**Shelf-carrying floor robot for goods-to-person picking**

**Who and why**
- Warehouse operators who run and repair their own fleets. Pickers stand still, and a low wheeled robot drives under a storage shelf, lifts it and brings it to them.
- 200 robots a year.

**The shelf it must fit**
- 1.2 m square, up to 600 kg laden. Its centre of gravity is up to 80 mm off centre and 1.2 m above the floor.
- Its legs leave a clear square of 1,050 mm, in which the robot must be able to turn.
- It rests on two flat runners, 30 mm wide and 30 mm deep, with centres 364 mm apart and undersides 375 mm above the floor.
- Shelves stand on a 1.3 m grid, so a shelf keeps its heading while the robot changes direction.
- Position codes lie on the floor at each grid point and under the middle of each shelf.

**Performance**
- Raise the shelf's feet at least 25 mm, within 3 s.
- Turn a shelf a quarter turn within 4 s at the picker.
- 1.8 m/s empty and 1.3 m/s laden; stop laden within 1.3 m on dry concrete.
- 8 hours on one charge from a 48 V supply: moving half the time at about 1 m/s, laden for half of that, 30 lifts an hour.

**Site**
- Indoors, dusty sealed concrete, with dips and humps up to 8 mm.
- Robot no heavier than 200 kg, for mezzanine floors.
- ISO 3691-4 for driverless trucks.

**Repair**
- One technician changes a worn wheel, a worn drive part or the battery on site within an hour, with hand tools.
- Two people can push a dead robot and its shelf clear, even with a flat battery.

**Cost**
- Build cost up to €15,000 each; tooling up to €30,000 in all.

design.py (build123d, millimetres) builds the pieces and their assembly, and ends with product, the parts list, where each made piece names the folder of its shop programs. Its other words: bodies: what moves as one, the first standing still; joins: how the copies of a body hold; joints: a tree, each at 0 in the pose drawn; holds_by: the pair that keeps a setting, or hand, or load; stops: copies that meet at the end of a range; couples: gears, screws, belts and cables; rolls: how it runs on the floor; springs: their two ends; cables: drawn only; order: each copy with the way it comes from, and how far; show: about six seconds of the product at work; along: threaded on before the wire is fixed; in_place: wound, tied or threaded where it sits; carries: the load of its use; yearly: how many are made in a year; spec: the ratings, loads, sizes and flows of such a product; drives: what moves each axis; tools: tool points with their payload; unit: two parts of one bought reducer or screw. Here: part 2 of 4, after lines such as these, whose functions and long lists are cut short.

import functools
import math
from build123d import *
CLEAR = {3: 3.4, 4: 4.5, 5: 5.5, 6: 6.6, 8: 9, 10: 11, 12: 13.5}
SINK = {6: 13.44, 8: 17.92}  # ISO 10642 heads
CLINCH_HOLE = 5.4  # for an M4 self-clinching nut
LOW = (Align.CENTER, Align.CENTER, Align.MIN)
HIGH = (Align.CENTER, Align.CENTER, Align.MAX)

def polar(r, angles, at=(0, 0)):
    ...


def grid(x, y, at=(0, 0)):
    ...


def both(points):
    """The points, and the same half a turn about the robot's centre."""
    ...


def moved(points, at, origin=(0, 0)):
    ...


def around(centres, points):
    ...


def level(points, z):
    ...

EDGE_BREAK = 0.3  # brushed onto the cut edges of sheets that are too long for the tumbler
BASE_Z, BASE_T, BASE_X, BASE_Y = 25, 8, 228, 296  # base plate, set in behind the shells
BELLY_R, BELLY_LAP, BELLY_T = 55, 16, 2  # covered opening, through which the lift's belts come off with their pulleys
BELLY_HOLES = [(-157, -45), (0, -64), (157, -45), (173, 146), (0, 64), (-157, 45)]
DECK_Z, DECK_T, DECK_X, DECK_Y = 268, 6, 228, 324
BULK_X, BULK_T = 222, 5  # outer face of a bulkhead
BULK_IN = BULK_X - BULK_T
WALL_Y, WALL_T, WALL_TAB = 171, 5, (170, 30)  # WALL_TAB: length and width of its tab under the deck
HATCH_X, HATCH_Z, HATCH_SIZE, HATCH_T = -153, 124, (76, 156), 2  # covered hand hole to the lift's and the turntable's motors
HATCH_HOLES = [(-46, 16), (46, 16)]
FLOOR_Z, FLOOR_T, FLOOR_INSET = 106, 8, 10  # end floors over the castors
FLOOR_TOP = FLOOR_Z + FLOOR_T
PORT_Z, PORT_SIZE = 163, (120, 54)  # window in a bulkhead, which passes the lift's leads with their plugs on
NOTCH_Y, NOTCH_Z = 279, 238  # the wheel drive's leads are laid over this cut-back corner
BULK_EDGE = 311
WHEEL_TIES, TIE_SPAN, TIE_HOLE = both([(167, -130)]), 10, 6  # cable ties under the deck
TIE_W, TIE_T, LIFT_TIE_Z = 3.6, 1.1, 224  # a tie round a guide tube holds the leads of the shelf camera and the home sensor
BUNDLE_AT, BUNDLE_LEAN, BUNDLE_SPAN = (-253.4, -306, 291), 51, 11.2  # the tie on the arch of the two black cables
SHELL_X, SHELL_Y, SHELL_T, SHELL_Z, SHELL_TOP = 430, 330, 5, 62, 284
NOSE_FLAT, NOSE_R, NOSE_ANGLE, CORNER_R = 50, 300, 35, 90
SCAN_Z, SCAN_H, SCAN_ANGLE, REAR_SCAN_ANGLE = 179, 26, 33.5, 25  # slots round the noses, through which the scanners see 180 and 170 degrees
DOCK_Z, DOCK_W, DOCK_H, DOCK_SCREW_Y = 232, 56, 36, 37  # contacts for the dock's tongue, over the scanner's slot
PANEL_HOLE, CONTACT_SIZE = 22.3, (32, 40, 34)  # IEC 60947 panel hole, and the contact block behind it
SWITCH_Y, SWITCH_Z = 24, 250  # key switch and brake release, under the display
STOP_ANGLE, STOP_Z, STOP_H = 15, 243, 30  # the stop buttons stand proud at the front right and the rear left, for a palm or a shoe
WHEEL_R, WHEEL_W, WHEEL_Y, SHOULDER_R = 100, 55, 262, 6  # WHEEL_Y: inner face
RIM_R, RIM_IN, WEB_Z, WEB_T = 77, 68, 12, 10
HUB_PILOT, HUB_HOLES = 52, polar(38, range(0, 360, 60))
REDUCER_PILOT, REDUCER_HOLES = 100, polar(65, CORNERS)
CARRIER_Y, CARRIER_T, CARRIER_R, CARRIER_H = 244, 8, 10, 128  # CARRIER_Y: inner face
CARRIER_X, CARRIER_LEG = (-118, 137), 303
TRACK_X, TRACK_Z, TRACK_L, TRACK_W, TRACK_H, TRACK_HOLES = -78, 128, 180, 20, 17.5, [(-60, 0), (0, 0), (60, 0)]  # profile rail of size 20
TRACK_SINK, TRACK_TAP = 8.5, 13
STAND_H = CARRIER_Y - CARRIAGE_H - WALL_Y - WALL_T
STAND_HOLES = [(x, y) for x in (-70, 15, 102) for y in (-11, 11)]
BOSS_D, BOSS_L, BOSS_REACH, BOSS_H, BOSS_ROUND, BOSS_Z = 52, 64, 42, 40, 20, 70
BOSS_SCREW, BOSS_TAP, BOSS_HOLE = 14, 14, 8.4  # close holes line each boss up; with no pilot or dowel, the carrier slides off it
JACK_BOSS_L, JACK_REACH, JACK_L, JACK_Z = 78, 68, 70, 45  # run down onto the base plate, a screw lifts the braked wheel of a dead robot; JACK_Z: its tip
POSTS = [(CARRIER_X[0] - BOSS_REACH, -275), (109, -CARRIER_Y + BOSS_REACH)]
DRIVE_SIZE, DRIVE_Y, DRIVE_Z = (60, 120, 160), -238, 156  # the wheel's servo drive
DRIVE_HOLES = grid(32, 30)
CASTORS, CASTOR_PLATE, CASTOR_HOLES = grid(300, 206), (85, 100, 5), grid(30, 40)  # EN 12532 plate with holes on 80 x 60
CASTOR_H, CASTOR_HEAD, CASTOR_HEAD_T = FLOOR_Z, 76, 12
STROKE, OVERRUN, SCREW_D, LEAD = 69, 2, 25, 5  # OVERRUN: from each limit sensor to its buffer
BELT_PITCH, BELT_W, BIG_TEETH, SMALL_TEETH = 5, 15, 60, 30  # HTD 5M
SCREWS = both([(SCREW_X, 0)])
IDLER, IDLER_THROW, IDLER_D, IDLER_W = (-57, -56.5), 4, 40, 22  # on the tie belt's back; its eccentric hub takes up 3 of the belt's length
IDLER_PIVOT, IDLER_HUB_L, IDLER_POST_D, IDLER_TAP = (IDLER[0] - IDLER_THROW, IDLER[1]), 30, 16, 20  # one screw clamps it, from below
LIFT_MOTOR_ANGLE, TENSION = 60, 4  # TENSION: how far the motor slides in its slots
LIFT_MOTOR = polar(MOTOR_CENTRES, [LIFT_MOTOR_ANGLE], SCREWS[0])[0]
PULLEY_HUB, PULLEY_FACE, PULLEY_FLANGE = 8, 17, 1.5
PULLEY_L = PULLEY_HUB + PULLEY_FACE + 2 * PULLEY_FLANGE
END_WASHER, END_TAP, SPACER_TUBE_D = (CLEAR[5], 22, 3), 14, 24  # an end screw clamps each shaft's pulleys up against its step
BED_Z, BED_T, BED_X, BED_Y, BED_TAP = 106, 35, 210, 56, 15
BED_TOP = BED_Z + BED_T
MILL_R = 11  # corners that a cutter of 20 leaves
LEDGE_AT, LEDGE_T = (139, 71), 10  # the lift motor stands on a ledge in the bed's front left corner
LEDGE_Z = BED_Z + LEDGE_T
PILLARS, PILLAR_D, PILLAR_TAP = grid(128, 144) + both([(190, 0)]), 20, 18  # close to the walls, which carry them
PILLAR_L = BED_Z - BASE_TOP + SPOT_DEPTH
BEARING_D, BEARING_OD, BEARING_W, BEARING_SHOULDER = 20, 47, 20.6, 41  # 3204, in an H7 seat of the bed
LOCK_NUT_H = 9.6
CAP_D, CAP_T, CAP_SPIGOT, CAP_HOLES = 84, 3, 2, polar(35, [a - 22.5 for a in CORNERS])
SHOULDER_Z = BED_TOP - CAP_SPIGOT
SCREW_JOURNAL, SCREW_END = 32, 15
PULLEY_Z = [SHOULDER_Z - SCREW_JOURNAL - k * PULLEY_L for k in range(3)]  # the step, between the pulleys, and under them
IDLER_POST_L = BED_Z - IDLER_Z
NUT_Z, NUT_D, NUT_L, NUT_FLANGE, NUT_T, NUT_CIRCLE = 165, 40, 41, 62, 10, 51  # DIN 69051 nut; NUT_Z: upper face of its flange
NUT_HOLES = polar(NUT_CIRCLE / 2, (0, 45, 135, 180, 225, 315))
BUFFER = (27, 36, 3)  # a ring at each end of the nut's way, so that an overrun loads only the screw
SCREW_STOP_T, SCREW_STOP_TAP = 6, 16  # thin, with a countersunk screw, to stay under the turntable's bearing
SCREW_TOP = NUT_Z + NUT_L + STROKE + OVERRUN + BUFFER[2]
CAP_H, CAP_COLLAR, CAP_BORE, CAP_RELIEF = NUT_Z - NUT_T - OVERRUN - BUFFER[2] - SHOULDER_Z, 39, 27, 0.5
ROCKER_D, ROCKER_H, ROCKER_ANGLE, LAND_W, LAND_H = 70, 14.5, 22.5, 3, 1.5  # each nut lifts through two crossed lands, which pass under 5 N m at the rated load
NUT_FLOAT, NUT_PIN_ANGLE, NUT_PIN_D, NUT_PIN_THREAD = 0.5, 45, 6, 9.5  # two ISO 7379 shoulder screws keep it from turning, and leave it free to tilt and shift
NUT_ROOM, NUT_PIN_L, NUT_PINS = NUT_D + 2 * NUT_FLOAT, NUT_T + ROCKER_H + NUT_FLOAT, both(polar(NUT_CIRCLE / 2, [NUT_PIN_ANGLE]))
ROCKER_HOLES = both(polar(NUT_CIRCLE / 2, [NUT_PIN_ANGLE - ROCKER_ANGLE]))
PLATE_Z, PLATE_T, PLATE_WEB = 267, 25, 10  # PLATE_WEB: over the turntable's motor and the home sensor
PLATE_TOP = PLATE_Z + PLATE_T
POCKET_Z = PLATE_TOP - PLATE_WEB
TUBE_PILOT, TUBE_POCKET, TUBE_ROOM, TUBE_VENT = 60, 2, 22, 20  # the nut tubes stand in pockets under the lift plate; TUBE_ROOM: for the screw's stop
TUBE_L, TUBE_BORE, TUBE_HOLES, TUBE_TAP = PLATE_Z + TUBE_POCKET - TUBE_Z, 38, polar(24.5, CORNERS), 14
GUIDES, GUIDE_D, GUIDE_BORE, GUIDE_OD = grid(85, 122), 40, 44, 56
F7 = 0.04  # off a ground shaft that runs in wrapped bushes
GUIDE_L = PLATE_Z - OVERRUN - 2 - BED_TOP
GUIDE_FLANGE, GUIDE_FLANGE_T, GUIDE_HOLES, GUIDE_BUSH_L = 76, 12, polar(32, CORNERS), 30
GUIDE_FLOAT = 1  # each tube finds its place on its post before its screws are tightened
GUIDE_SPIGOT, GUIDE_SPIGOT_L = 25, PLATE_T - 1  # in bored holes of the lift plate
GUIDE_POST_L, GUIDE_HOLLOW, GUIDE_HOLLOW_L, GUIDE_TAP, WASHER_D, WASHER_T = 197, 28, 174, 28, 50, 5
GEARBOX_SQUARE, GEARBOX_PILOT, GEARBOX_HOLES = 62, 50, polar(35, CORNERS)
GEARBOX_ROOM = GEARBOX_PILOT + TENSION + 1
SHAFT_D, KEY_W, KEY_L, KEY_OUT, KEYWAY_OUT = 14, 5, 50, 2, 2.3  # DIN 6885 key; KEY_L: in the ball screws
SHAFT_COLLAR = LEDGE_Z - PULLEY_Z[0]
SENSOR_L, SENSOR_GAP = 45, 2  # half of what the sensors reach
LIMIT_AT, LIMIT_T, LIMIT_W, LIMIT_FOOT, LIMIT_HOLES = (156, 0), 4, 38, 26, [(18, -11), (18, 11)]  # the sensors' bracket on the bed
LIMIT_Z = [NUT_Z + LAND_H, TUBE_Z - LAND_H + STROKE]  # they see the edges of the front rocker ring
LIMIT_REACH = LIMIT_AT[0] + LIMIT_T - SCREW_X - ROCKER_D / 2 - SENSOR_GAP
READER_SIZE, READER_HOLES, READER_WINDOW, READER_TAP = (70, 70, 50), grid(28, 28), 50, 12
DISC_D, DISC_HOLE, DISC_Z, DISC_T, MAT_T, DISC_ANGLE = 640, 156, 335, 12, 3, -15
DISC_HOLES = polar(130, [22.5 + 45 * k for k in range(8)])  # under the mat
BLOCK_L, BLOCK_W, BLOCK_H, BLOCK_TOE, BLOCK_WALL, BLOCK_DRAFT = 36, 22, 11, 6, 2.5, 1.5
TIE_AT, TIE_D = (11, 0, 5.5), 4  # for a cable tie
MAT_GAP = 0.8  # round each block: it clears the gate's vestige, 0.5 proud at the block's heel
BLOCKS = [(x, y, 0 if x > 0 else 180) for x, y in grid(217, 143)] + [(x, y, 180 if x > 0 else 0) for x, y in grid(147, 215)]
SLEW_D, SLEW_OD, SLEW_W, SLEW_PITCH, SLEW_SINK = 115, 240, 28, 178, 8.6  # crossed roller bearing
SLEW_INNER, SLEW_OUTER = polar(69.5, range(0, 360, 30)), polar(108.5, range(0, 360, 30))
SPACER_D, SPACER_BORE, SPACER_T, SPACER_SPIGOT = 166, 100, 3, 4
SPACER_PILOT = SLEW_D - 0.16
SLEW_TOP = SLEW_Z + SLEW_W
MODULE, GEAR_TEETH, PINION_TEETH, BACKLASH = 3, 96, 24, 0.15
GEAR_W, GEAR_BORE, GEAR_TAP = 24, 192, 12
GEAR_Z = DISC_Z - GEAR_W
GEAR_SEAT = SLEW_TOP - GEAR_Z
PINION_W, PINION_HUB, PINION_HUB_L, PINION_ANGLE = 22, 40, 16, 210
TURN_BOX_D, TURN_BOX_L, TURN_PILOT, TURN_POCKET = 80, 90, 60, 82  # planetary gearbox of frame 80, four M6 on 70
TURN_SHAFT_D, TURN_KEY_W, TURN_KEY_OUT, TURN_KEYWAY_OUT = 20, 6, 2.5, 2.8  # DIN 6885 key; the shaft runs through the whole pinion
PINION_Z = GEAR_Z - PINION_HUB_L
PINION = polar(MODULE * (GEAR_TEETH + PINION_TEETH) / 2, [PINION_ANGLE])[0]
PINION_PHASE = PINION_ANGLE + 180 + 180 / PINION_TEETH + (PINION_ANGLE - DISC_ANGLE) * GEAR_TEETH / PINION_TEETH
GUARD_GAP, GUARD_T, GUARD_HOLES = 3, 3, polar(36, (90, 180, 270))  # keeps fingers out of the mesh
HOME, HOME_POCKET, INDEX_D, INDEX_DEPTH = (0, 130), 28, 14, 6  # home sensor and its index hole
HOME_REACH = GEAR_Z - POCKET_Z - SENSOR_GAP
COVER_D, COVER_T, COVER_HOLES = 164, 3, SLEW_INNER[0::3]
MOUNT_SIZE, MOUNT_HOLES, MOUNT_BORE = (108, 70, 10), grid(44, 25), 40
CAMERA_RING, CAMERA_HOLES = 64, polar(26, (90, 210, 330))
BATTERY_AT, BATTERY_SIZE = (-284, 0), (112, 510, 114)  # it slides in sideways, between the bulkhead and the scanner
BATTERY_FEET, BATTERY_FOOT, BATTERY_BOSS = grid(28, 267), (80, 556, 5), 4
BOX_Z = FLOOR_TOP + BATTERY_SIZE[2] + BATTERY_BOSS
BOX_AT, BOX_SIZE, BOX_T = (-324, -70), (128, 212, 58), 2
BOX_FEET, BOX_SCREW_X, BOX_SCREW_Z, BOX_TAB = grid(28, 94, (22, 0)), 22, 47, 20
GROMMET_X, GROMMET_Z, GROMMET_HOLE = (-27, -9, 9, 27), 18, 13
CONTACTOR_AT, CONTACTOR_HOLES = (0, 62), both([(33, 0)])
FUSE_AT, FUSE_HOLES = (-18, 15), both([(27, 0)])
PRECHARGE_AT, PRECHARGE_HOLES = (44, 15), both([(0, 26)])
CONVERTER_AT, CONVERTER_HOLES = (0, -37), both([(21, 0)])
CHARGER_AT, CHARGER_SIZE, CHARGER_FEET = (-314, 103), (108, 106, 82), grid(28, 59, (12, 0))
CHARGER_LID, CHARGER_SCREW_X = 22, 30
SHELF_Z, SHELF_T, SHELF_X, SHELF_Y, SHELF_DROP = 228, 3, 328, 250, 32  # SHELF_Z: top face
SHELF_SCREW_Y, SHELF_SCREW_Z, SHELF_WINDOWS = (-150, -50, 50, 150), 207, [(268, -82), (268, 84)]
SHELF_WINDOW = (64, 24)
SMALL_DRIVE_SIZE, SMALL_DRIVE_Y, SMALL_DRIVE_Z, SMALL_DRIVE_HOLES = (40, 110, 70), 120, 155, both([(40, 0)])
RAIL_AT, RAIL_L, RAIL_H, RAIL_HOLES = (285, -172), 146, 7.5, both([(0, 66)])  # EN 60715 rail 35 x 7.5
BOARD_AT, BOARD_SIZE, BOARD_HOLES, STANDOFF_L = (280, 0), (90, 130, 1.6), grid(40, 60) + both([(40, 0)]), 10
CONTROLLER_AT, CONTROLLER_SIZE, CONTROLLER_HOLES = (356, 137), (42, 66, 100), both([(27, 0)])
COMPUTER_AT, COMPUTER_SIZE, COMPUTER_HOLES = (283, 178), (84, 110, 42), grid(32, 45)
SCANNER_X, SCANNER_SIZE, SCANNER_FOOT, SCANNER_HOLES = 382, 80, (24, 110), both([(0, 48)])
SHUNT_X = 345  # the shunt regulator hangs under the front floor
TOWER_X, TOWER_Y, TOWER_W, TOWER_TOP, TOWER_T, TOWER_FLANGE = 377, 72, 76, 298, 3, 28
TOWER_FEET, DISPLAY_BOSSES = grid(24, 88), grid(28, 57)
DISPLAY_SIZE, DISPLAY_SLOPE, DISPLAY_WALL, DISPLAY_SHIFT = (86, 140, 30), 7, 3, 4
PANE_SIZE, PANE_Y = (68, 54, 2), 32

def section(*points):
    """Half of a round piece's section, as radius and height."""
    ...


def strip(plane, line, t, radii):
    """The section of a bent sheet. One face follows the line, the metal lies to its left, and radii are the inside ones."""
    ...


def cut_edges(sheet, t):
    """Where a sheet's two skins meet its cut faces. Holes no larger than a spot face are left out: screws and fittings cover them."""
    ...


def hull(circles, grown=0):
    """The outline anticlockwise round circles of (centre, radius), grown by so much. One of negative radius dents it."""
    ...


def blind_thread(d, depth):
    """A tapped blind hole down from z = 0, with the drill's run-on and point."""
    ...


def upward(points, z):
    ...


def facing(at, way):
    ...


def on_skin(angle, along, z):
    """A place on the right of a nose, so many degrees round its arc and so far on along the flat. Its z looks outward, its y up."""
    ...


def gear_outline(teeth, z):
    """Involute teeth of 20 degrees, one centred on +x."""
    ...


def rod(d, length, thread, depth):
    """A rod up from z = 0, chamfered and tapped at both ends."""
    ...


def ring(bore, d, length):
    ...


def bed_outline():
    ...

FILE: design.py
def make_lift_bed():
    with BuildPart() as bed:
        extrude(bed_outline(), BED_T)
        with BuildSketch(Plane.XY.offset(LEDGE_T)), Locations(LEDGE_AT):
            RectangleRounded(BED_X, BED_X, MILL_R, align=(Align.MIN, Align.MIN))
        extrude(amount=BED_T, mode=Mode.SUBTRACT)
        with BuildSketch(), Locations(LIFT_MOTOR):
            Circle(GEARBOX_ROOM / 2)
            with Locations(*GEARBOX_HOLES):
                SlotCenterToCenter(TENSION, CLEAR[5], rotation=LIFT_MOTOR_ANGLE)  # to tension the belt
        extrude(amount=LEDGE_T, mode=Mode.SUBTRACT)
        with Locations(*level(SCREWS, BED_T)):
            CounterBoreHole(BEARING_SHOULDER / 2, BEARING_OD / 2, BEARING_W + CAP_SPIGOT)
        for places, d in (([(0, 0)], READER_WINDOW), (GUIDES, GUIDE_BORE), (around(GUIDES, GUIDE_HOLES), 6 + GUIDE_FLOAT), (PILLARS, CLEAR[8]), (READER_HOLES, CLEAR[5])):
            with Locations(*places):
                Hole(d / 2)
        for places, d in ((around(SCREWS, CAP_HOLES), 6), (moved(LIMIT_HOLES, LIMIT_AT), 5)):
            with Locations(*level(places, BED_T)):
                add(blind_thread(d, BED_TAP), mode=Mode.SUBTRACT)
        with Locations(*upward([IDLER_PIVOT], 0)):
            add(blind_thread(8, IDLER_TAP), mode=Mode.SUBTRACT)
    return bed.part


def make_bed_pillar():
    return rod(PILLAR_D, PILLAR_L, 8, PILLAR_TAP)


def make_bearing_cap():
    """Its spigot centres it in the bearing's seat, and bears on the outer ring only."""
    r, p, collar, bore, relief, flange = CAP_D / 2, BEARING_OD / 2 - 0.02, CAP_COLLAR / 2, CAP_BORE / 2, BEARING_SHOULDER / 2, CAP_SPIGOT + CAP_T
    with BuildPart() as cap:
        revolve(section((relief, 0), (p - 0.3, 0), (p, 0.3), (p, CAP_SPIGOT), (r, CAP_SPIGOT), (r, flange), (collar, flange), (collar, CAP_H - 0.5), (collar - 0.5, CAP_H),
                        (bore, CAP_H), (bore, CAP_RELIEF), (relief, CAP_RELIEF)), Axis.Z)
        with Locations(*CAP_HOLES):
            Hole(CLEAR[6] / 2)
    return cap.part


def make_lift_buffer():
    return ring(*BUFFER)


def make_screw_stop():
    with BuildPart() as stop:
        Cylinder(BUFFER[1] / 2, SCREW_STOP_T, align=LOW)
        with Locations((0, 0, SCREW_STOP_T)):
            CounterSinkHole(CLEAR[8] / 2, SINK[8] / 2, counter_sink_angle=90)
    return stop.part


def race(r, split, width, ridge):
    """A bearing ring from radius r to the rolling elements' circle; these are drawn as one ridge on the inner ring."""
    edge, mid = split + math.copysign(0.25, r - split), width / 2
    c = math.copysign(width / 25, split - r)
    with BuildPart() as one:
        revolve(section((r, abs(c)), (r + c, 0), (edge, 0), (edge, mid - ridge), (max(edge, split + 0.2) + ridge, mid), (edge, mid + ridge), (edge, width), (r + c, width), (r, width - abs(c))), Axis.Z)
    return one.part


def make_screw_bearing_inner():
    return race(BEARING_D / 2, 17, BEARING_W, 3)


def make_screw_bearing_outer():
    return race(BEARING_OD / 2, 17, BEARING_W, 3)


def make_lock_nut():
    with BuildPart() as nut:  # GUK 20 x 1, with a nylon insert
        Cylinder(16, LOCK_NUT_H, align=LOW)
        Hole(BEARING_D / 2)
        with PolarLocations(16, 4):
            Box(4, 4, 20, mode=Mode.SUBTRACT)
    return nut.part


SCREW_L, SCREW_TAIL = SCREW_TOP - SHOULDER_Z, SHOULDER_Z - PULLEY_Z[2] - 1
KEY_SEAT = Plane((SCREW_END / 2 + KEY_OUT - KEY_W, 0, -(SCREW_JOURNAL + SCREW_TAIL) / 2), (0, 0, 1), (1, 0, 0))


def make_ball_screw():
    """Its shoulder lies on z = 0; it comes with its ends machined. The key goes in after the lock nut."""
    with BuildPart() as screw:
        Cylinder(SCREW_D / 2, SCREW_L, align=LOW)
        Cylinder(BEARING_D / 2, SCREW_JOURNAL, align=HIGH)
        Cylinder(SCREW_END / 2 - 0.01, SCREW_TAIL, align=HIGH)
        ends = screw.edges().filter_by(GeomType.CIRCLE).sort_by(Axis.Z)
        chamfer([ends[0], ends[-1]], 0.8)
        with BuildSketch(KEY_SEAT):
            SlotOverall(KEY_L, KEY_W)
        extrude(amount=KEY_W, mode=Mode.SUBTRACT)
        with Locations((0, 0, SCREW_L)):
            Hole(4, SCREW_STOP_TAP)
        with Locations(*upward([(0, 0)], -SCREW_TAIL)):
            Hole(2.5, END_TAP)
    return screw.part


def make_parallel_key():
    with BuildPart() as key:
        with BuildSketch():
            SlotOverall(KEY_L, KEY_W)
        extrude(amount=KEY_W)
        chamfer(key.edges().filter_by(Plane.XY), 0.3)
    return key.part


def make_ball_nut():
    with BuildPart() as nut:
        Cylinder(NUT_FLANGE / 2, NUT_T, align=HIGH)
        Box(NUT_FLANGE, 48, NUT_T, align=HIGH, mode=Mode.INTERSECT)
        Cylinder(NUT_D / 2 - 0.02, NUT_L, align=LOW)
        chamfer(nut.edges().filter_by(GeomType.CIRCLE).sort_by(Axis.Z)[-1], 0.8)
        Hole(SCREW_D / 2 + 0.2)
        with Locations(*NUT_HOLES):
            Hole(CLEAR[6] / 2)
    return nut.part


def make_rocker_ring():
    """It rocks on the nut's flange about x, and under the nut tube about y."""
    with BuildPart() as rocker:
        with Locations((0, 0, LAND_H)):
            Box(ROCKER_D + 2, ROCKER_D + 2, ROCKER_H - 2 * LAND_H, align=LOW)
            Box(ROCKER_D + 2, LAND_W, LAND_H, align=HIGH)
            Box(LAND_W, ROCKER_D + 2, ROCKER_H - LAND_H, align=LOW)
        add(ring(NUT_ROOM, ROCKER_D, ROCKER_H), mode=Mode.INTERSECT)
        with Locations(*ROCKER_HOLES):
            Hole(CLEAR[NUT_PIN_D] / 2)
    return rocker.part


def make_shoulder_screw():
    """Its shoulder seats on z = 0."""
    r, top = NUT_PIN_D / 2, NUT_PIN_L + 4.5
    with BuildPart() as screw:
        revolve(section((0, -NUT_PIN_THREAD), (2, -NUT_PIN_THREAD), (2.5, 0.5 - NUT_PIN_THREAD), (2.5, 0), (r, 0), (r, NUT_PIN_L), (5, NUT_PIN_L), (5, top - 0.4), (4.6, top), (0, top)), Axis.Z)
        with BuildSketch(Plane.XY.offset(top)):
            RegularPolygon(1.5, 6, major_radius=False)
        extrude(amount=-2.4, mode=Mode.SUBTRACT)
    return screw.part


def make_nut_tube():
    r, room, p, bore, step = NUT_FLANGE / 2, NUT_ROOM / 2, TUBE_PILOT / 2 - 0.02, TUBE_BORE / 2, TUBE_L - TUBE_POCKET - 1
    deep = NUT_L - ROCKER_H + 2
    with BuildPart() as tube:
        revolve(section((room + 0.5, 0), (r - 0.5, 0), (r, 0.5), (r, step), (p, step), (p, TUBE_L - 0.5), (p - 0.5, TUBE_L), (bore, TUBE_L), (bore, deep), (room, deep), (room, 0.5)), Axis.Z)
        for places, d in ((upward(NUT_PINS, 0), 5), (level(TUBE_HOLES, TUBE_L), 6)):
            with Locations(*places):
                add(blind_thread(d, TUBE_TAP), mode=Mode.SUBTRACT)
    return tube.part


def keyed(bore, width, out, length):
    """A bore with its keyway on +x, up from z = 0."""
    with BuildPart() as way:
        Cylinder(bore / 2, length, align=LOW)
        Box(bore / 2 + out, width, length, align=(Align.MIN, Align.CENTER, Align.MIN))
    return way.part


def pulley(teeth, bore):
    """A flanged HTD 5M pulley, up from the end of its hub. Its round grooves are drawn square."""
    r = teeth * BELT_PITCH / (2 * math.pi) - 0.57
    with BuildPart() as wheel:
        with BuildSketch(Plane.XY.offset(PULLEY_HUB + PULLEY_FLANGE)):
            Circle(r)
            with PolarLocations(r, teeth):
                Rectangle(4.3, 3.2, mode=Mode.SUBTRACT)
        extrude(amount=PULLEY_FACE)
        with Locations((0, 0, PULLEY_HUB), (0, 0, PULLEY_L - PULLEY_FLANGE)):
            Cylinder(r + 2.5, PULLEY_FLANGE, align=LOW)
        Cylinder(18, PULLEY_HUB, align=LOW)
        add(keyed(bore, KEY_W, KEYWAY_OUT, PULLEY_L), mode=Mode.SUBTRACT)
    return wheel.part


def make_flanged_pulley():
    return pulley(BIG_TEETH, SCREW_END)


def make_motor_pulley():
    return pulley(SMALL_TEETH, SHAFT_D)


def make_pulley_spacer():
    with BuildPart() as spacer:
        Cylinder(SPACER_TUBE_D / 2, PULLEY_L, align=LOW)
        add(keyed(SCREW_END, KEY_W, KEYWAY_OUT, PULLEY_L), mode=Mode.SUBTRACT)
    return spacer.part


def make_end_washer():
    return ring(*END_WASHER)


BIG_R, SMALL_R, BELT_BACK = BIG_TEETH * BELT_PITCH / (2 * math.pi), SMALL_TEETH * BELT_PITCH / (2 * math.pi), 1.2


def belt(*wheels):
    """A belt anticlockwise round wheels of (centre, pitch radius); an idler on its back has a negative radius. Its teeth are left out."""
    with BuildPart() as band:
        for out, mode in ((BELT_BACK, Mode.ADD), (-0.57, Mode.SUBTRACT)):
            extrude(hull(wheels, out), BELT_W / 2, both=True, mode=mode)
    return band.part


def make_tie_belt():
    return belt((SCREWS[1], BIG_R), (IDLER, -IDLER_D / 2 - BELT_BACK), (SCREWS[0], BIG_R))


def make_motor_belt():
    return belt((SCREWS[0], BIG_R), (LIFT_MOTOR, SMALL_R))


def make_idler_post():
    return ring(CLEAR[8], IDLER_POST_D, IDLER_POST_L)


def make_idler_hub():
    """Its collar bears on z = 0, under the post. A spanner on its hexagon swings it about the screw."""
    foot = -IDLER_W - 2.1
    with BuildPart() as hub:
        revolve(section((0, foot), (10, foot), (10, -1.9), (12.5, -1.9), (12.5, 0), (0, 0)), Axis.Z)
        with BuildSketch(Plane.XY.offset(-IDLER_HUB_L)):
            RegularPolygon(12, 6, major_radius=False)
        extrude(amount=IDLER_HUB_L + foot)
        with Locations((-IDLER_THROW, 0)):
            Hole(4.2)
    return hub.part


def make_idler_roller():
    return ring(20.06, IDLER_D, IDLER_W)


def servo(face, socket):
    """A 400 W servo that hangs under a gearbox's rear face."""
    with BuildPart() as motor:
        with BuildSketch(Plane.XY.offset(face)):
            RectangleRounded(60, 60, 8)
        extrude(amount=-125)
        with Locations((30, 0, face - socket)):
            Box(6, 22, 26)
    return motor.part


def make_lift_motor():
    """The mounting face lies on z = 0."""
    with BuildPart() as case:
        with BuildSketch():
            RectangleRounded(GEARBOX_SQUARE, GEARBOX_SQUARE, 5)
        extrude(amount=-10)
        Cylinder(GEARBOX_PILOT / 2 - 0.02, 3, align=LOW)
        Cylinder(30, 55, align=HIGH)
        add(servo(-55, 70))
        with Locations((0, 0, 3)):
            Hole(8.54, 25)
        with Locations(*GEARBOX_HOLES):
            Hole(2.5, 10)
    return case.part


def make_turn_motor():
    """The mounting face lies on z = 0."""
    with BuildPart() as case:
        Cylinder(TURN_BOX_D / 2, TURN_BOX_L, align=HIGH)
        Cylinder(TURN_PILOT / 2 - 0.02, PLATE_WEB, align=LOW)
        chamfer(case.edges().filter_by(GeomType.CIRCLE).sort_by(Axis.Z)[-1], 0.8)
        add(servo(-TURN_BOX_L, 20))
        with Locations((0, 0, PLATE_WEB)):
            Hole(12.54, 32)
        with Locations(*GEARBOX_HOLES):
            Hole(3, 12)
    return case.part


def output_shaft(collar, step, d, length, key, out):
    """A gearbox's shaft: a collar up to the step, and so long a keyed end."""
    with BuildPart() as shaft:
        revolve(section((0, -22), (collar / 2, -22), (collar / 2, step), (d / 2 - 0.01, step), (d / 2 - 0.01, step + length - 0.5), (d / 2 - 0.51, step + length), (0, step + length)), Axis.Z)
        with Locations((d / 2, 0, step + length - 1)):
            Box(2 * out, key - 0.04, length - 3, align=HIGH)
    return shaft.part


LIFT_SHAFT_END = SHAFT_COLLAR + PULLEY_L - 1


def make_lift_motor_shaft():
    with BuildPart() as shaft:
        add(output_shaft(17, SHAFT_COLLAR, SHAFT_D, PULLEY_L - 1, KEY_W, KEY_OUT))
        with Locations((0, 0, LIFT_SHAFT_END)):
            Hole(2.5, END_TAP)
    return shaft.part


def make_turn_motor_shaft():
    return output_shaft(25, PINION_Z - POCKET_Z, TURN_SHAFT_D, PINION_HUB_L + PINION_W - 1, TURN_KEY_W, TURN_KEY_OUT)


def make_guide_tube():
    """Its flange stands on z = 0, on the bed."""
    r, bore, f = GUIDE_OD / 2, GUIDE_BORE / 2, GUIDE_FLANGE / 2
    with BuildPart() as tube:
        revolve(section((bore, 0), (f, 0), (f, GUIDE_FLANGE_T), (r, GUIDE_FLANGE_T), (r, GUIDE_L - 0.8), (r - 0.8, GUIDE_L), (bore, GUIDE_L)), Axis.Z)
        chamfer(tube.edges().filter_by(GeomType.CIRCLE).group_by(SortBy.RADIUS)[0], 0.5)
        with Locations(*GUIDE_HOLES):
            Hole(3)
    return tube.part


def make_guide_bush():
    """ISO 3547, with the bore that it has once it is pressed into an H7 seat."""
    return ring(GUIDE_D + 0.04, GUIDE_BORE + 0.04, GUIDE_BUSH_L)


def make_guide_post():
    r, p, top = (GUIDE_D - F7) / 2, GUIDE_SPIGOT / 2 - 0.01, GUIDE_POST_L + GUIDE_SPIGOT_L
    with BuildPart() as post:
        revolve(section((0, 0), (r - 0.8, 0), (r, 0.8), (r, GUIDE_POST_L), (p, GUIDE_POST_L), (p, top - 0.5), (p - 0.5, top), (0, top)), Axis.Z)
        Hole(GUIDE_HOLLOW / 2, GUIDE_HOLLOW_L)
        with Locations((0, 0, top)):
            add(blind_thread(12, GUIDE_TAP), mode=Mode.SUBTRACT)
    return post.part


def make_stop_washer():
    """Hardened and tempered: it bridges the post's hole in the plate, and carries the screw's preload."""
    return ring(CLEAR[12], WASHER_D, WASHER_T)


def lift_outline(gap):
    """The lift plate in plan, round the posts, the front nut tube and the turntable's motor, grown by the gap."""
    posts = [(GUIDES[k], WASHER_D / 2 + 3) for k in (0, 2, 3, 1)]
    return hull([*posts[:2], (SCREWS[0], TUBE_PILOT / 2 + 6), *posts[2:], (PINION, TURN_POCKET / 2 + 6)], gap)


def make_lift_plate():
    with BuildPart() as plate:
        extrude(lift_outline(0), PLATE_T)
        for places, d in (([(0, 0)], SLEW_D), (SLEW_INNER, CLEAR[8]), (GUIDES, GUIDE_SPIGOT), (moved(GEARBOX_HOLES, PINION), CLEAR[6]), (moved(GUARD_HOLES, PINION), 4)):
            with Locations(*places):
                Hole(d / 2)
        with Locations(*upward(SCREWS, 0)):
            CounterBoreHole(TUBE_VENT / 2, TUBE_BORE / 2, TUBE_ROOM)
            Hole(TUBE_PILOT / 2, TUBE_POCKET)
        with Locations(*level(SCREWS, PLATE_T)), Locations(*TUBE_HOLES):
            CounterSinkHole(CLEAR[6] / 2, SINK[6] / 2, counter_sink_angle=90)
        for place, d, pocket in ((PINION, TURN_PILOT, TURN_POCKET), (HOME, 12, HOME_POCKET)):
            with Locations(*upward([place], 0)):
                CounterBoreHole(d / 2, pocket / 2, PLATE_T - PLATE_WEB)
    return plate.part


def make_limit_bracket():
    """Its foot stands on z = 0, and its web's inner face lies on x = 0."""
    with BuildPart() as bracket:
        extrude(strip(Plane.XZ, [(0, LIMIT_Z[1] + 13 - BED_TOP), (0, 0), (LIMIT_FOOT, 0)], LIMIT_T, [LIMIT_T]), LIMIT_W / 2, both=True)
        with Locations(*LIMIT_HOLES):
            Hole(CLEAR[5] / 2)
        with Locations(*[facing((0, 0, z - BED_TOP), (1, 0, 0)) for z in LIMIT_Z]):
            Hole(6)
    return bracket.part


def proximity_sensor(reach):
    """Its lock nut bears on z = 0; it senses toward -z."""
    with BuildPart() as sensor:
        with Locations((0, 0, -reach)):
            Cylinder(6, SENSOR_L, align=LOW)
        with BuildSketch():
            RegularPolygon(8.5, 6, major_radius=False)
        extrude(amount=4)
    return sensor.part


def make_limit_sensor():
    return proximity_sensor(LIMIT_REACH)


def make_home_sensor():
    return proximity_sensor(HOME_REACH)


def make_floor_camera():
    with BuildPart() as reader:
        Box(*READER_SIZE, align=LOW)
        fillet(reader.edges().filter_by(Axis.Z), 5)
        Cylinder(READER_WINDOW / 2 - 3, 4, align=HIGH)  # lens and lights
        with Locations(*READER_HOLES):
            Hole(2.5, READER_TAP)
    return reader.part


# ---- Turntable
def make_bearing_spacer():
    r, p, bore, s = SPACER_D / 2, SPACER_PILOT / 2, SPACER_BORE / 2, SPACER_SPIGOT
    with BuildPart() as spacer:
        revolve(section((bore, -s), (p - 0.8, -s), (p, 0.8 - s), (p, 0), (r, 0), (r, SPACER_T), (p, SPACER_T), (p, SPACER_T + s - 0.8), (p - 0.8, SPACER_T + s), (bore, SPACER_T + s)), Axis.Z)
        with Locations(*SLEW_INNER):
            Hole(CLEAR[8] / 2)
    return spacer.part


def make_slewing_inner_ring():
    with BuildPart() as inner:
        add(race(SLEW_D / 2, SLEW_PITCH / 2, SLEW_W, 8))
        with Locations(*SLEW_INNER):
            Hole(4)
    return inner.part


def make_slewing_outer_ring():
    with BuildPart() as outer:
        add(race(SLEW_OD / 2 - 0.01, SLEW_PITCH / 2, SLEW_W, 8))
        with Locations(*upward(SLEW_OUTER, 0)):
            CounterBoreHole(CLEAR[8] / 2, 7, SLEW_SINK)
    return outer.part


def make_ring_gear():
    with BuildPart() as gear:
        extrude(gear_outline(GEAR_TEETH, 0), GEAR_W, dir=(0, 0, 1))
        seat = SLEW_OD / 2
        revolve(section((0, 0), (seat + 1, 0), (seat, 1), (seat, GEAR_SEAT), (GEAR_BORE / 2, GEAR_SEAT), (GEAR_BORE / 2, GEAR_W), (0, GEAR_W)), Axis.Z, mode=Mode.SUBTRACT)
        with Locations(*SLEW_OUTER):
            Hole(4)
        with Locations(*level(DISC_HOLES, GEAR_W)):
            add(blind_thread(8, GEAR_TAP), mode=Mode.SUBTRACT)
        with Locations(HOME):
            Hole(INDEX_D / 2, INDEX_DEPTH)
    return gear.part


def make_pinion():
    with BuildPart() as pinion:
        extrude(gear_outline(PINION_TEETH, PINION_HUB_L), PINION_W, dir=(0, 0, 1))
        Cylinder(PINION_HUB / 2, PINION_HUB_L, align=LOW)
        add(keyed(TURN_SHAFT_D, TURN_KEY_W, TURN_KEYWAY_OUT, PINION_HUB_L + PINION_W), mode=Mode.SUBTRACT)
        with Locations(facing((PINION_HUB / 2, 0, PINION_HUB_L / 2), (1, 0, 0))):
            Hole(2.5, 12)
    return pinion.part


def make_pinion_guard():
    """It stands on the lift plate, about the pinion's axis."""
    r, tips = (MODULE * (n + 2) / 2 + GUARD_GAP for n in (PINION_TEETH, GEAR_TEETH))
    high, bore = DISC_Z - GUARD_GAP - PLATE_TOP, TURN_PILOT / 2 + 1
    with BuildPart() as guard:
        revolve(section((bore, 0), (r + GUARD_T, 0), (r + GUARD_T, high), (r, high), (r, GUARD_T), (bore, GUARD_T)), Axis.Z)
        with Locations((-PINION[0], -PINION[1], GEAR_Z - GUARD_GAP - PLATE_TOP)):
            Cylinder(tips, high, align=LOW, mode=Mode.SUBTRACT)
        with Locations(*GEARBOX_HOLES):
            Hole(5.75)  # round the heads of the motor's screws
        with Locations(*GUARD_HOLES):
            Hole(CLEAR[4] / 2)
        with Locations(facing((*polar(r + GUARD_T + 1, [PINION_PHASE])[0], PINION_Z + PINION_HUB_L / 2 - PLATE_TOP), polar(1, [PINION_PHASE])[0])):
            Hole(3.5, 2 * GUARD_T)  # a key reaches the set screw
    return guard.part


def make_disc(brushed=True):
    with BuildPart() as disc:
        Cylinder(DISC_D / 2, DISC_T, align=LOW)
        Hole(DISC_HOLE / 2)
        with Locations(*level(DISC_HOLES, DISC_T)):
            CounterSinkHole(CLEAR[8] / 2, SINK[8] / 2, counter_sink_angle=90)
        with Locations(*[b[:2] for b in BLOCKS]):
            Hole(2.5)
        if brushed:
            chamfer(cut_edges(disc.part, DISC_T), EDGE_BREAK)
    return disc.part

def make_disc_mat():
    with BuildPart() as mat:
        with BuildSketch():
            Circle(DISC_D / 2)
            Circle(DISC_HOLE / 2, mode=Mode.SUBTRACT)
            with Locations(*[b[:2] for b in BLOCKS]):
                RectangleRounded(BLOCK_L + 2 * MAT_GAP, BLOCK_W + 2 * MAT_GAP, 4, mode=Mode.SUBTRACT)
        extrude(amount=MAT_T)
    return mat.part


def wedge(inset):
    """The block's outside, or its hollow so far within it."""
    x = BLOCK_L / 2
    with BuildPart() as solid:
        with BuildSketch():
            RectangleRounded(BLOCK_L - 2 * inset, BLOCK_W - 2 * inset, 3.5 - inset)
        extrude(amount=BLOCK_H, taper=BLOCK_DRAFT)
        with BuildSketch(Plane.XZ) as side:
            top, toe = BLOCK_H - inset, BLOCK_TOE - 1.1 * inset
            Polygon((-x, 0), (x - inset, 0), (x - inset, top), (x - 27, top), (-x, toe), align=None)
            fillet(side.vertices().group_by(Axis.Y)[-1], 5 - inset)
        extrude(amount=BLOCK_W, both=True, mode=Mode.INTERSECT)
    return solid.part


def block_hollow():
    with BuildPart() as hollow:
        add(wedge(BLOCK_WALL))
        Cone(6.3, 6.7, BLOCK_H, align=LOW, mode=Mode.SUBTRACT)  # the screw's boss
        fillet([edge for edge in hollow.edges() if edge.bounding_box().min.Z > 0.5], 0.65)
    return hollow.part


def block_outside():
    with BuildPart() as block:
        add(wedge(0))
        Hole(CLEAR[5] / 2)
        with Locations((0, 0, BLOCK_WALL)):
            Cone(4.9, 5.3, BLOCK_H, align=LOW, mode=Mode.SUBTRACT)
        fillet(block.edges().filter_by(GeomType.CIRCLE).filter_by_position(Axis.Z, BLOCK_WALL, BLOCK_WALL + 0.1).sort_by(SortBy.RADIUS)[-1], 0.6)
    return block.part


def make_locating_block():
    with BuildPart() as block:
        add(block_outside())
        add(block_hollow(), mode=Mode.SUBTRACT)
        with Locations(facing(TIE_AT, (0, 1, 0))):
            Hole(TIE_D / 2)
    return block.part


def make_camera_cover():
    with BuildPart() as cover:
        Cylinder(COVER_D / 2, COVER_T, align=LOW)
        Hole(CAMERA_RING / 2)
        with Locations(*COVER_HOLES):
            Hole(CLEAR[8] / 2)
        with Locations(*MOUNT_HOLES):
            Hole(CLEAR[4] / 2)
    return cover.part


def make_camera_mount():
    with BuildPart() as mount:
        with BuildSketch():
            RectangleRounded(*MOUNT_SIZE[:2], 5)
        extrude(amount=MOUNT_SIZE[2])
        Hole(MOUNT_BORE / 2)
        with Locations(*MOUNT_HOLES):
            Hole(2)
        with Locations(*CAMERA_HOLES):
            Hole(CLEAR[3] / 2)
    return mount.part


def make_shelf_camera():
    r = CAMERA_RING / 2
    with BuildPart() as camera:
        revolve(section((0, -45), (19.5, -45), (19.5, 0), (r, 0), (r, 6), (r - 1, 7), (22, 7), (21, 2), (15, 2), (14, 5), (0, 5)), Axis.Z)
        with Locations(*CAMERA_HOLES):
            Hole(1.5, 5)
    return camera.part


# ---- Rear bay
BATTERY_BOSSES = moved(BOX_FEET, BOX_AT, BATTERY_AT) + moved(CHARGER_FEET, CHARGER_AT, BATTERY_AT)
TRAY_NUTS = moved(CONTACTOR_HOLES, CONTACTOR_AT) + moved(FUSE_HOLES, FUSE_AT) + moved(PRECHARGE_HOLES, PRECHARGE_AT)
BOX_SCREWS = [facing((s * BOX_SCREW_X, -BOX_SIZE[1] / 2, BOX_SCREW_Z), (0, -1, 0)) for s in (-1, 1)]


def make_battery():
    x, y, z = BATTERY_SIZE
    with BuildPart() as pack:
        Box(x, y, z, align=LOW)
        fillet(pack.edges().filter_by(Axis.Z), 3)
        Box(*BATTERY_FOOT, align=LOW)
        with Locations(*BATTERY_FEET):
            Hole(CLEAR[8] / 2)
        with Locations(*level(BATTERY_BOSSES, z)):
            Cylinder(7, BATTERY_BOSS, align=LOW)
        with Locations(*level(BATTERY_BOSSES, z + BATTERY_BOSS)):
            Hole(3, 12)
        with Locations((-20, -y / 2, 76), (32, -y / 2, 76), (-6, y / 2, 76)):
            Box(36, 12, 22)  # load, signal and charge sockets
    return pack.part


def make_power_tray():
    x, y, z = BOX_SIZE
    t = BOX_T
    with BuildPart() as tray:
        extrude(strip(Plane.YZ, [(-y / 2, z), (-y / 2, 0), (y / 2, 0), (y / 2, z)], t, [t, t]), x / 2, both=True)
        with Locations(*[facing((u, -y / 2, GROMMET_Z), (0, 1, 0)) for u in GROMMET_X]):
            Hole(GROMMET_HOLE / 2, 2 * t)
        with Locations(*BOX_SCREWS):
            Hole(CLEAR[4] / 2, 3 * t)
        with Locations(*BOX_FEET):
            Hole(CLEAR[6] / 2)
        with Locations(*TRAY_NUTS):
            Hole(CLINCH_HOLE / 2)
    return tray.part


def make_power_cover():
    x, y, z = BOX_SIZE
    t = BOX_T
    inner = y / 2 - t
    with BuildPart() as cover:
        extrude(strip(Plane.XZ, [(x / 2, t + 0.5), (x / 2, z), (-x / 2, z), (-x / 2, t + 0.5)], t, [t, t]), inner - 2 * t, both=True)
        extrude(strip(Plane.YZ, [(inner, z - BOX_TAB), (inner, z), (-inner, z), (-inner, z - BOX_TAB)], t, [t, t]), x / 2 - 3 * t, both=True)
        with Locations(*BOX_SCREWS):
            Hole(CLINCH_HOLE / 2, 3 * t)
        with Locations(*moved(CONVERTER_HOLES, CONVERTER_AT)):
            Hole(CLEAR[4] / 2)
    return cover.part


def make_grommet():
    r, bore, t = GROMMET_HOLE / 2, 4.5, BOX_T
    with BuildPart() as grommet:
        revolve(section((bore, 2.5), (r + 1, 2.5), (r + 2, 1), (r + 2, 0), (r, 0), (r, -t), (r + 1, -t), (r, -t - 2.5), (bore, -t - 2.5)), Axis.Z)
    return grommet.part


def window_trim(x, y, sheet):
    with BuildPart() as trim:
        for z, t, lip in ((0, 1.5, 2.5), (-sheet, sheet, 0), (-sheet - 1.5, 1.5, 1)):
            with BuildSketch(Plane.XY.offset(z)):
                SlotOverall(x + 2 * lip, y + 2 * lip)
                SlotOverall(x - 3, y - 3, mode=Mode.SUBTRACT)
            extrude(amount=t)
    return trim.part


def make_edge_trim():
    return window_trim(*SHELF_WINDOW, SHELF_T)


def make_port_trim():
    return window_trim(*PORT_SIZE, BULK_T)


def make_notch_trim():
    """It straddles an edge that lies on z = 0."""
    with BuildPart() as trim:
        with Locations((0, 0, 1.5)):
            Box(BULK_T + 3, BULK_EDGE - NOTCH_Y, 3.4, align=HIGH)
        Box(BULK_T, BULK_EDGE - NOTCH_Y, 2, align=HIGH, mode=Mode.SUBTRACT)
        fillet(trim.edges().filter_by(Axis.Y).group_by(Axis.Z)[-1], 1.2)
    return trim.part


def make_wheel_lead_tie():
    """Closed through the deck, round the lead under it."""
    with BuildPart() as tie:
        for t, mode in ((TIE_T, Mode.ADD), (0, Mode.SUBTRACT)):
            with BuildSketch(Plane.XZ) as loop:
                with Locations((0, (DECK_T - TIE_SPAN) / 2)):
                    Rectangle(TIE_SPAN + 2 * t, DECK_T + TIE_SPAN + 2 * t)
                fillet(loop.vertices().group_by(Axis.Y)[0], TIE_SPAN / 2 - 0.1 + t)
            extrude(amount=TIE_W / 2, both=True, mode=mode)
        with Locations((0, 0, DECK_T)):
            Box(6, 6, 4, align=LOW)
    return tie.part


def tie_round(d1, d2, span):
    """A cable tie round two things: one on the z axis, the other so far from it along x."""
    with BuildPart() as tie:
        for t, mode in ((TIE_T, Mode.ADD), (0, Mode.SUBTRACT)):
            extrude(hull([((0, 0), d1 / 2), ((span, 0), d2 / 2)], t), TIE_W / 2, both=True, mode=mode)
        with Locations((-d1 / 2 - 2.2, 0)):
            Box(4, 6, 6)
    return tie.part


def make_lift_lead_tie():
    return tie_round(GUIDE_OD, 7, (GUIDE_OD + 7) / 2)


def make_bundle_tie():
    return tie_round(7, 7, BUNDLE_SPAN)


def make_clinch_nut():
    with BuildPart() as nut:
        revolve(section((2, -0.9), (CLINCH_HOLE / 2, -0.9), (CLINCH_HOLE / 2, 0), (3.95, 0), (3.95, 2), (2, 2)), Axis.Z)
    return nut.part


def footed(size, foot, holes, d):
    """A boxed unit on a 4 mm foot with screw holes."""
    with BuildPart() as unit:
        Box(*size, align=LOW)
        fillet(unit.edges().filter_by(Axis.Z), 3)
        Box(*foot, 4, align=LOW)
        with Locations(*holes):
            Hole(CLEAR[d] / 2)
    return unit.part


def boxed(size, holes, d, depth):
    """A boxed unit with tapped holes in the face on z = 0."""
    with BuildPart() as unit:
        Box(*size, align=LOW)
        fillet(unit.edges().filter_by(Axis.Z), 3)
        with Locations(*holes):
            Hole(d / 2, depth)
    return unit.part


def make_contactor():
    return footed((52, 44, 42), (78, 20), CONTACTOR_HOLES, 4)


def make_main_fuse():
    return footed((40, 22, 26), (66, 16), FUSE_HOLES, 4)


def make_converter():
    return boxed((96, 62, 24), CONVERTER_HOLES, 4, 8)


def make_precharge_unit():
    return footed((28, 40, 28), (14, 62), PRECHARGE_HOLES, 4)


def make_charge_controller():
    x, y, z = CHARGER_SIZE
    with BuildPart() as charger:
        add(footed(CHARGER_SIZE, (96, 130), CHARGER_FEET, 6))
        with BuildSketch(Plane.XY.offset(z - CHARGER_LID)):
            Rectangle(x + 2, y + 2)
            RectangleRounded(x - 1.6, y - 1.6, 2.2, mode=Mode.SUBTRACT)
        extrude(amount=-0.8, mode=Mode.SUBTRACT)  # the seam of its lid
        with Locations(*[facing((u, v, z - CHARGER_LID + 8), (0, v, 0)) for u, v in grid(CHARGER_SCREW_X, y / 2)]):
            Cylinder(2.8, 1.6, align=LOW)  # and its screws
    return charger.part


def make_dock_contacts():
    """Its flange bears on x = 0, inside the shell."""
    with BuildPart() as block:
        Box(12, 90, DOCK_H + 14, align=(Align.MAX, Align.CENTER, Align.CENTER))
        with BuildSketch(Plane.YZ):
            RectangleRounded(DOCK_W, DOCK_H, 3)
        extrude(amount=SHELL_T)
        with Locations((SHELL_T, -14, 0), (SHELL_T, 14, 0)):
            Box(3, 18, 26)  # contact pads
        with Locations(*[facing((0, s * DOCK_SCREW_Y, 0), (1, 0, 0)) for s in (-1, 1)]):
            Hole(2.5, 10)
    return block.part


def make_stop_button():
    with BuildPart() as button:
        revolve(section((0, -20), (11, -20), (11, 0), (15, 0), (15, 10), (12, 10), (12, 16), (20, 17), (20, 24), (14, STOP_H - 1), (0, STOP_H)), Axis.Z)
    return button.part


def make_key_switch():
    with BuildPart() as switch:
        revolve(section((0, -20), (11, -20), (11, 0), (15, 0), (15, 4), (13, 6), (10, 6), (10, 7), (0, 7)), Axis.Z)
        with Locations((0, 0, 7)):
            Box(8, 2, 10, align=HIGH, mode=Mode.SUBTRACT)
    return switch.part


def make_contact_block():
    with BuildPart() as block:
        Box(*CONTACT_SIZE, align=HIGH)
        Hole(11, 17)
    return block.part


# ---- Front bay
def make_equipment_shelf(brushed=True):
    """Its top lies on z = 0 and its flange on x = 0."""
    origin = (BULK_X, 0)
    with BuildPart() as shelf:
        extrude(strip(Plane.XZ, [(SHELF_X - BULK_X, 0), (0, 0), (0, -SHELF_DROP)], SHELF_T, [4]), SHELF_Y, both=True)
        with Locations(*[facing((0, y, SHELF_SCREW_Z - SHELF_Z), (1, 0, 0)) for y in SHELF_SCREW_Y]):
            Hole(CLEAR[5] / 2)
        with BuildSketch(), Locations(*moved(SHELF_WINDOWS, (0, 0), origin)):
            SlotOverall(*SHELF_WINDOW)
        extrude(amount=-SHELF_T, mode=Mode.SUBTRACT)
        for points, at, d in ((RAIL_HOLES, RAIL_AT, CLINCH_HOLE), (BOARD_HOLES, BOARD_AT, 3), (COMPUTER_HOLES, COMPUTER_AT, CLEAR[4])):
            with Locations(*moved(points, at, origin)):
                Hole(d / 2)
        if brushed:
            chamfer(cut_edges(shelf.part, SHELF_T), EDGE_BREAK)
    return shelf.part


def make_small_drive():
    t, w, h = SMALL_DRIVE_SIZE
    return boxed((w, h, t), SMALL_DRIVE_HOLES, 5, 10)


def make_mounting_rail():
    with BuildPart() as rail:
        with BuildSketch(Plane.XZ):
            Rectangle(27, RAIL_H, align=(Align.CENTER, Align.MIN))
            with Locations((0, RAIL_H - 0.5)):
                Rectangle(35, 1)
            with Locations((0, 1)):
                Rectangle(25, RAIL_H, align=(Align.CENTER, Align.MIN), mode=Mode.SUBTRACT)
        extrude(amount=RAIL_L / 2, both=True)
        with Locations(*RAIL_HOLES):
            Hole(CLEAR[4] / 2)
    return rail.part


def rail_unit(width, body, nose, ways):
    """A unit that clips on the 35 mm rail, whose lips lie just under z = 0."""
    with BuildPart() as unit:
        with Locations((0, 0, -4)):
            Box(70, width, body + 4, align=LOW)
        Box(40, width, nose, align=LOW)
        Box(35, width, 1, align=HIGH, mode=Mode.SUBTRACT)
        Box(33.8, width, 4, align=HIGH, mode=Mode.SUBTRACT)
        with Locations((0, 0, body)), GridLocations(55, width / ways, 2, ways):
            Hole(3, 6)  # terminal screws
        with Locations((0, 0, nose)):
            Box(8, width - 6, 5, align=LOW)
    return unit.part


def make_breaker():
    return rail_unit(35, 40, 52, 2)


def make_terminal_block():
    return rail_unit(50, 34, 44, 6)


def make_safety_board():
    with BuildPart() as board:
        with BuildSketch():
            Rectangle(*BOARD_SIZE[:2])
            with Locations(*BOARD_HOLES):
                Circle(1.6, mode=Mode.SUBTRACT)
        extrude(amount=BOARD_SIZE[2])
    return board.part


def make_standoff():
    with BuildPart() as post:
        with BuildSketch():
            RegularPolygon(2.75, 6, major_radius=False)
        extrude(amount=STANDOFF_L)
        Cylinder(1.5, 6, align=HIGH)
        with Locations((0, 0, STANDOFF_L)):
            Hole(1.5, 7)
    return post.part


def make_computer():
    with BuildPart() as computer:
        add(boxed(COMPUTER_SIZE, COMPUTER_HOLES, 4, 8))
        with Locations((0, 0, COMPUTER_SIZE[2])):
            with GridLocations(8, 0, 7, 1):
                Box(4, 80, 8, mode=Mode.SUBTRACT)  # cooling fins
            with Locations((-32, 47), (32, 47)):
                Cylinder(4, 30, align=LOW)  # aerials
    return computer.part


def make_scanner():
    side = SCANNER_SIZE
    with BuildPart() as scanner:
        add(footed((side, side, 52), SCANNER_FOOT, SCANNER_HOLES, 5))
        revolve(section((0, 52), (side / 2 - 2, 52), (side / 2 - 6, side), (0, side)), Axis.Z)
    return scanner.part


def make_shunt_regulator():
    with BuildPart() as shunt:
        add(footed((SCANNER_SIZE, SCANNER_SIZE, 44), SCANNER_FOOT, SCANNER_HOLES, 5))
        with Locations((0, 0, 44)), GridLocations(0, 9, 1, 7):
            Box(SCANNER_SIZE, 5, 24, mode=Mode.SUBTRACT)  # cooling fins
    return shunt.part


def make_safety_controller():
    return footed(CONTROLLER_SIZE, (66, 20), CONTROLLER_HOLES, 5)


def make_tower_leg():
    """The left-hand leg, with the origin between the two."""
    t, top = TOWER_T, TOWER_TOP - FLOOR_TOP
    with BuildPart() as leg:
        extrude(strip(Plane.YZ, [(TOWER_Y + TOWER_FLANGE - 2, t), (TOWER_Y, t), (TOWER_Y, top), (TOWER_Y - TOWER_FLANGE, top)], t, [t, t]), TOWER_W / 2, both=True)
        with BuildSketch(Plane.XZ), Locations((SCANNER_X - 6 - TOWER_X + TOWER_W / 2, SCAN_Z - FLOOR_TOP)):
            RectangleRounded(TOWER_W, SCAN_H, 3)  # the scanner looks through this notch
        extrude(amount=-2 * TOWER_Y, mode=Mode.SUBTRACT)
        with Locations(*[p for p in TOWER_FEET if p[1] > 0]):
            Hole(CLEAR[5] / 2)
        with Locations(*[p for p in DISPLAY_BOSSES if p[1] > 0]):
            Hole(2)
    return leg.part


def make_right_tower_leg():
    with BuildPart() as leg:
        mirror(make_tower_leg(), Plane.XZ)
    return leg.part


DISPLAY_TOP = Pos(DISPLAY_SHIFT, 0, DISPLAY_SIZE[2]) * Rot(0, DISPLAY_SLOPE, 0)


def make_display_housing():
    x, y, z = DISPLAY_SIZE
    w = DISPLAY_WALL
    with BuildPart() as room:
        with BuildSketch(), Locations((DISPLAY_SHIFT, 0)):
            RectangleRounded(x - 2 * w, y - 2 * w, 3)
        extrude(amount=2 * z)
        split(bisect_by=Plane(DISPLAY_TOP).offset(-w - 1), keep=Keep.BOTTOM)
        with Locations(*DISPLAY_BOSSES):
            Cylinder(4.5, 2 * z, align=LOW, mode=Mode.SUBTRACT)
    with BuildPart() as housing:
        with BuildSketch(), Locations((DISPLAY_SHIFT, 0)):
            RectangleRounded(x, y, 6)
        extrude(amount=2 * z)
        split(bisect_by=Plane(DISPLAY_TOP), keep=Keep.BOTTOM)
        fillet(housing.faces().sort_by(Axis.Z)[-1].edges(), 2)
        add(room.part, mode=Mode.SUBTRACT)
        with Locations(DISPLAY_TOP), Locations((0, -PANE_Y), (0, PANE_Y)):
            Box(PANE_SIZE[0] + 0.6, PANE_SIZE[1] + 0.6, 2 * PANE_SIZE[2], mode=Mode.SUBTRACT)
            Box(PANE_SIZE[0] - 26, PANE_SIZE[1] - 20, 12, mode=Mode.SUBTRACT)
        with Locations(*DISPLAY_BOSSES):
            Hole(1.35, 14)
    return housing.part


def make_display():
    with BuildPart() as pane:
        Box(*PANE_SIZE, align=HIGH)
        Box(30, 24, 8, align=HIGH)  # its driver and plug
    return pane.part


# ---- Screws
@functools.cache
def make_screw(standard, d, length):
    r = d / 2
    shank = [(0, -length), (r - 0.1 * d, -length), (r, 0.1 * d - length)]
    if standard == "ISO4762":
        head = {3: 5.5, 4: 7, 5: 8.5, 6: 10, 8: 13, 10: 16, 12: 18}[d] / 2
        top, rest = d, [(r, 0), (head, 0), (head, 0.9 * d), (head - 0.1 * d, d)]
    elif standard == "ISO10642":
        top, rest = 0, [(r, r - SINK[d] / 2), (SINK[d] / 2, 0)]
    elif standard == "ISO4026":
        top, rest = 0, [(r, 0)]
    elif standard == "TAPPING":
        shank = [(0, -length), (0.1 * d, -length), (r, 0.8 * d - length)]
        top, rest = 2.9, [(r, 0), (3.3, 0), (3.3, 1.7), (2.25, 2.9)]
    else:
        head, top = {4: 7.6, 5: 9.5, 6: 10.5, 8: 14}[d] / 2, 0.55 * d
        rest = [(r, 0), (head, 0), (head, 0.15 * top), (0.8 * head, 0.65 * top), (0.45 * head, top)]
    with BuildPart() as screw:
        revolve(section(*shank, *rest, (0, top)), Axis.Z)
        with BuildSketch(Plane.XY.offset(top)):
            RegularPolygon(d * (0.4 if standard == "ISO4762" else 0.28), 6, major_radius=False)
        extrude(amount=-0.42 * d, mode=Mode.SUBTRACT)
    return screw.part


def hexagon(across, high, thread):
    """A nut, or a bolt's head, up from z = 0."""
    r, corner = across / 2, across / math.sqrt(3)
    with BuildPart() as nut:
        with BuildSketch():
            RegularPolygon(r, 6, major_radius=False)
        extrude(amount=high)
        revolve(section((thread / 2, 0), (r - 0.1, 0), (corner + 0.1, 0.1 * r), (corner + 0.1, high - 0.1 * r), (r - 0.1, high), (thread / 2, high)), Axis.Z, mode=Mode.INTERSECT)
    return nut.part


def make_jack_screw():
    with BuildPart() as bolt:
        add(hexagon(13, 5.3, 0))
        revolve(section((0, -JACK_L), (3.4, -JACK_L), (4, 0.6 - JACK_L), (4, 0), (0, 0)), Axis.Z)
    return bolt.part


def make_jack_nut():
    return hexagon(13, 6.8, 8)


# ---- Places
SIDES = [Rot(0, 0, 0), Rot(0, 0, 180)]  # right and left; front and rear
OUTWARD = Rot(90, 0, 0)
HATCH = Pos(HATCH_X, -WALL_Y - WALL_T, HATCH_Z) * OUTWARD
CARRIER = Pos(0, -CARRIER_Y, WHEEL_R)
WHEEL = Pos(0, -WHEEL_Y, WHEEL_R) * OUTWARD
BOSSES = [Plane((CARRIER_X[0], POSTS[0][1], BOSS_Z), (0, 0, 1), (-1, 0, 0)).location, Plane((POSTS[1][0], -CARRIER_Y, BOSS_Z), (0, 0, 1), (0, 1, 0)).location]
STAND = Plane((TRACK_X, -WALL_Y - WALL_T, TRACK_Z), (0, 0, 1), (0, -1, 0)).location
TRACK = STAND * Pos(0, 0, STAND_H)
JACK = Pos(CARRIER_X[0] - JACK_REACH, POSTS[0][1], 0)
DRIVE = Pos(BULK_IN, DRIVE_Y, DRIVE_Z)
SMALL_DRIVES = [Plane((BULK_X, s * SMALL_DRIVE_Y, SMALL_DRIVE_Z), (0, 1, 0), (1, 0, 0)).location for s in (1, -1)]
LIFT_DRIVE = Pos(*LIFT_MOTOR, LEDGE_Z) * Rot(180, 0, 90)
TURN_DRIVE = Pos(*PINION, POCKET_Z)
TABLE = Rot(0, 0, DISC_ANGLE)
PINION_TURN = Rot(0, 0, PINION_PHASE)
PULLEYS = upward(SCREWS, PULLEY_Z[1]) + upward(SCREWS[:1], PULLEY_Z[0])
END_WASHERS = upward(SCREWS, PULLEY_Z[2]) + upward([LIFT_MOTOR], PULLEY_Z[1])
SHUNT = upward([(SHUNT_X, 0)], FLOOR_Z)[0]
SCANNERS = [side * Pos(SCANNER_X, 0, FLOOR_TOP) for side in SIDES]
BOX = Pos(*BOX_AT, BOX_Z)
TOWER = Pos(TOWER_X, 0, FLOOR_TOP)
MOUNT_Z = SLEW_TOP + COVER_T
BOARD_Z = SHELF_Z + STANDOFF_L
STOPS = [side * on_skin(STOP_ANGLE, 0, STOP_Z) for side in SIDES]
STOP_GRIP = NOSE_R - math.sqrt((NOSE_R - SHELL_T) ** 2 - (CONTACT_SIZE[0] / 2) ** 2)  # the block's edges bear in the hollow of the nose
SWITCHES = [Plane((SHELL_X, s * SWITCH_Y, SWITCH_Z), (0, 1, 0), (1, 0, 0)).location for s in (-1, 1)]
LIFT_TIE = Pos(*GUIDES[3], LIFT_TIE_Z) * Rot(0, 0, 180)
BUNDLE_TIE = Pos(*BUNDLE_AT) * Rot(0, BUNDLE_LEAN, 0)
CLINCH_NUTS = [*(BOX * p for p in upward(TRAY_NUTS, 0)), *(BOX * p * Pos(0, 0, -2 * BOX_T) * Rot(180, 0, 0) for p in BOX_SCREWS), *upward(moved(RAIL_HOLES, RAIL_AT), SHELF_Z - SHELF_T)]


def on(points, z):
    return [Pos(x, y, z) for x, y in points]


def paired(places):
    return [side * place for side in SIDES for place in places]


FASTENERS = {  # standard, diameter, length, places; those in metal are set with medium threadlocker
    "Castor screw": ("ISO4762", 8, 12, upward(around(CASTORS, CASTOR_HOLES), CASTOR_H - CASTOR_PLATE[2])),
    "Belly screw": ("ISO7380", 4, 8, upward(BELLY_HOLES, BASE_Z - BELLY_T)),
    "Hatch screw": ("ISO7380", 4, 6, paired([HATCH * p for p in on(HATCH_HOLES, HATCH_T)])),
    "Wheel drive screw": ("ISO4762", 5, 12, paired([facing((BULK_X, DRIVE_Y + y, DRIVE_Z + z), (1, 0, 0)) for y, z in DRIVE_HOLES])),
    "Small drive screw": ("ISO4762", 5, 12, [d * p for d in SMALL_DRIVES for p in upward(SMALL_DRIVE_HOLES, -BULK_T)]),
    "Reducer screw": ("ISO4762", 8, 20, paired([CARRIER * OUTWARD * p for p in on(REDUCER_HOLES, CARRIER_T)])),
    "Boss screw": ("ISO4762", 8, 20, paired([b * p for b in BOSSES for p in upward(both([(BOSS_SCREW, 0)]), -CARRIER_T)])),
    "Wheel screw": ("ISO4762", 8, 20, paired([WHEEL * p for p in on(HUB_HOLES, WEB_Z + WEB_T)])),
    "Rail block screw": ("ISO7380", 8, 20, paired([STAND * p for p in upward(STAND_HOLES, -WALL_T)])),
    "Profile rail screw": ("ISO4762", 5, 20, paired([TRACK * p for p in on(TRACK_HOLES, TRACK_H - TRACK_SINK)])),
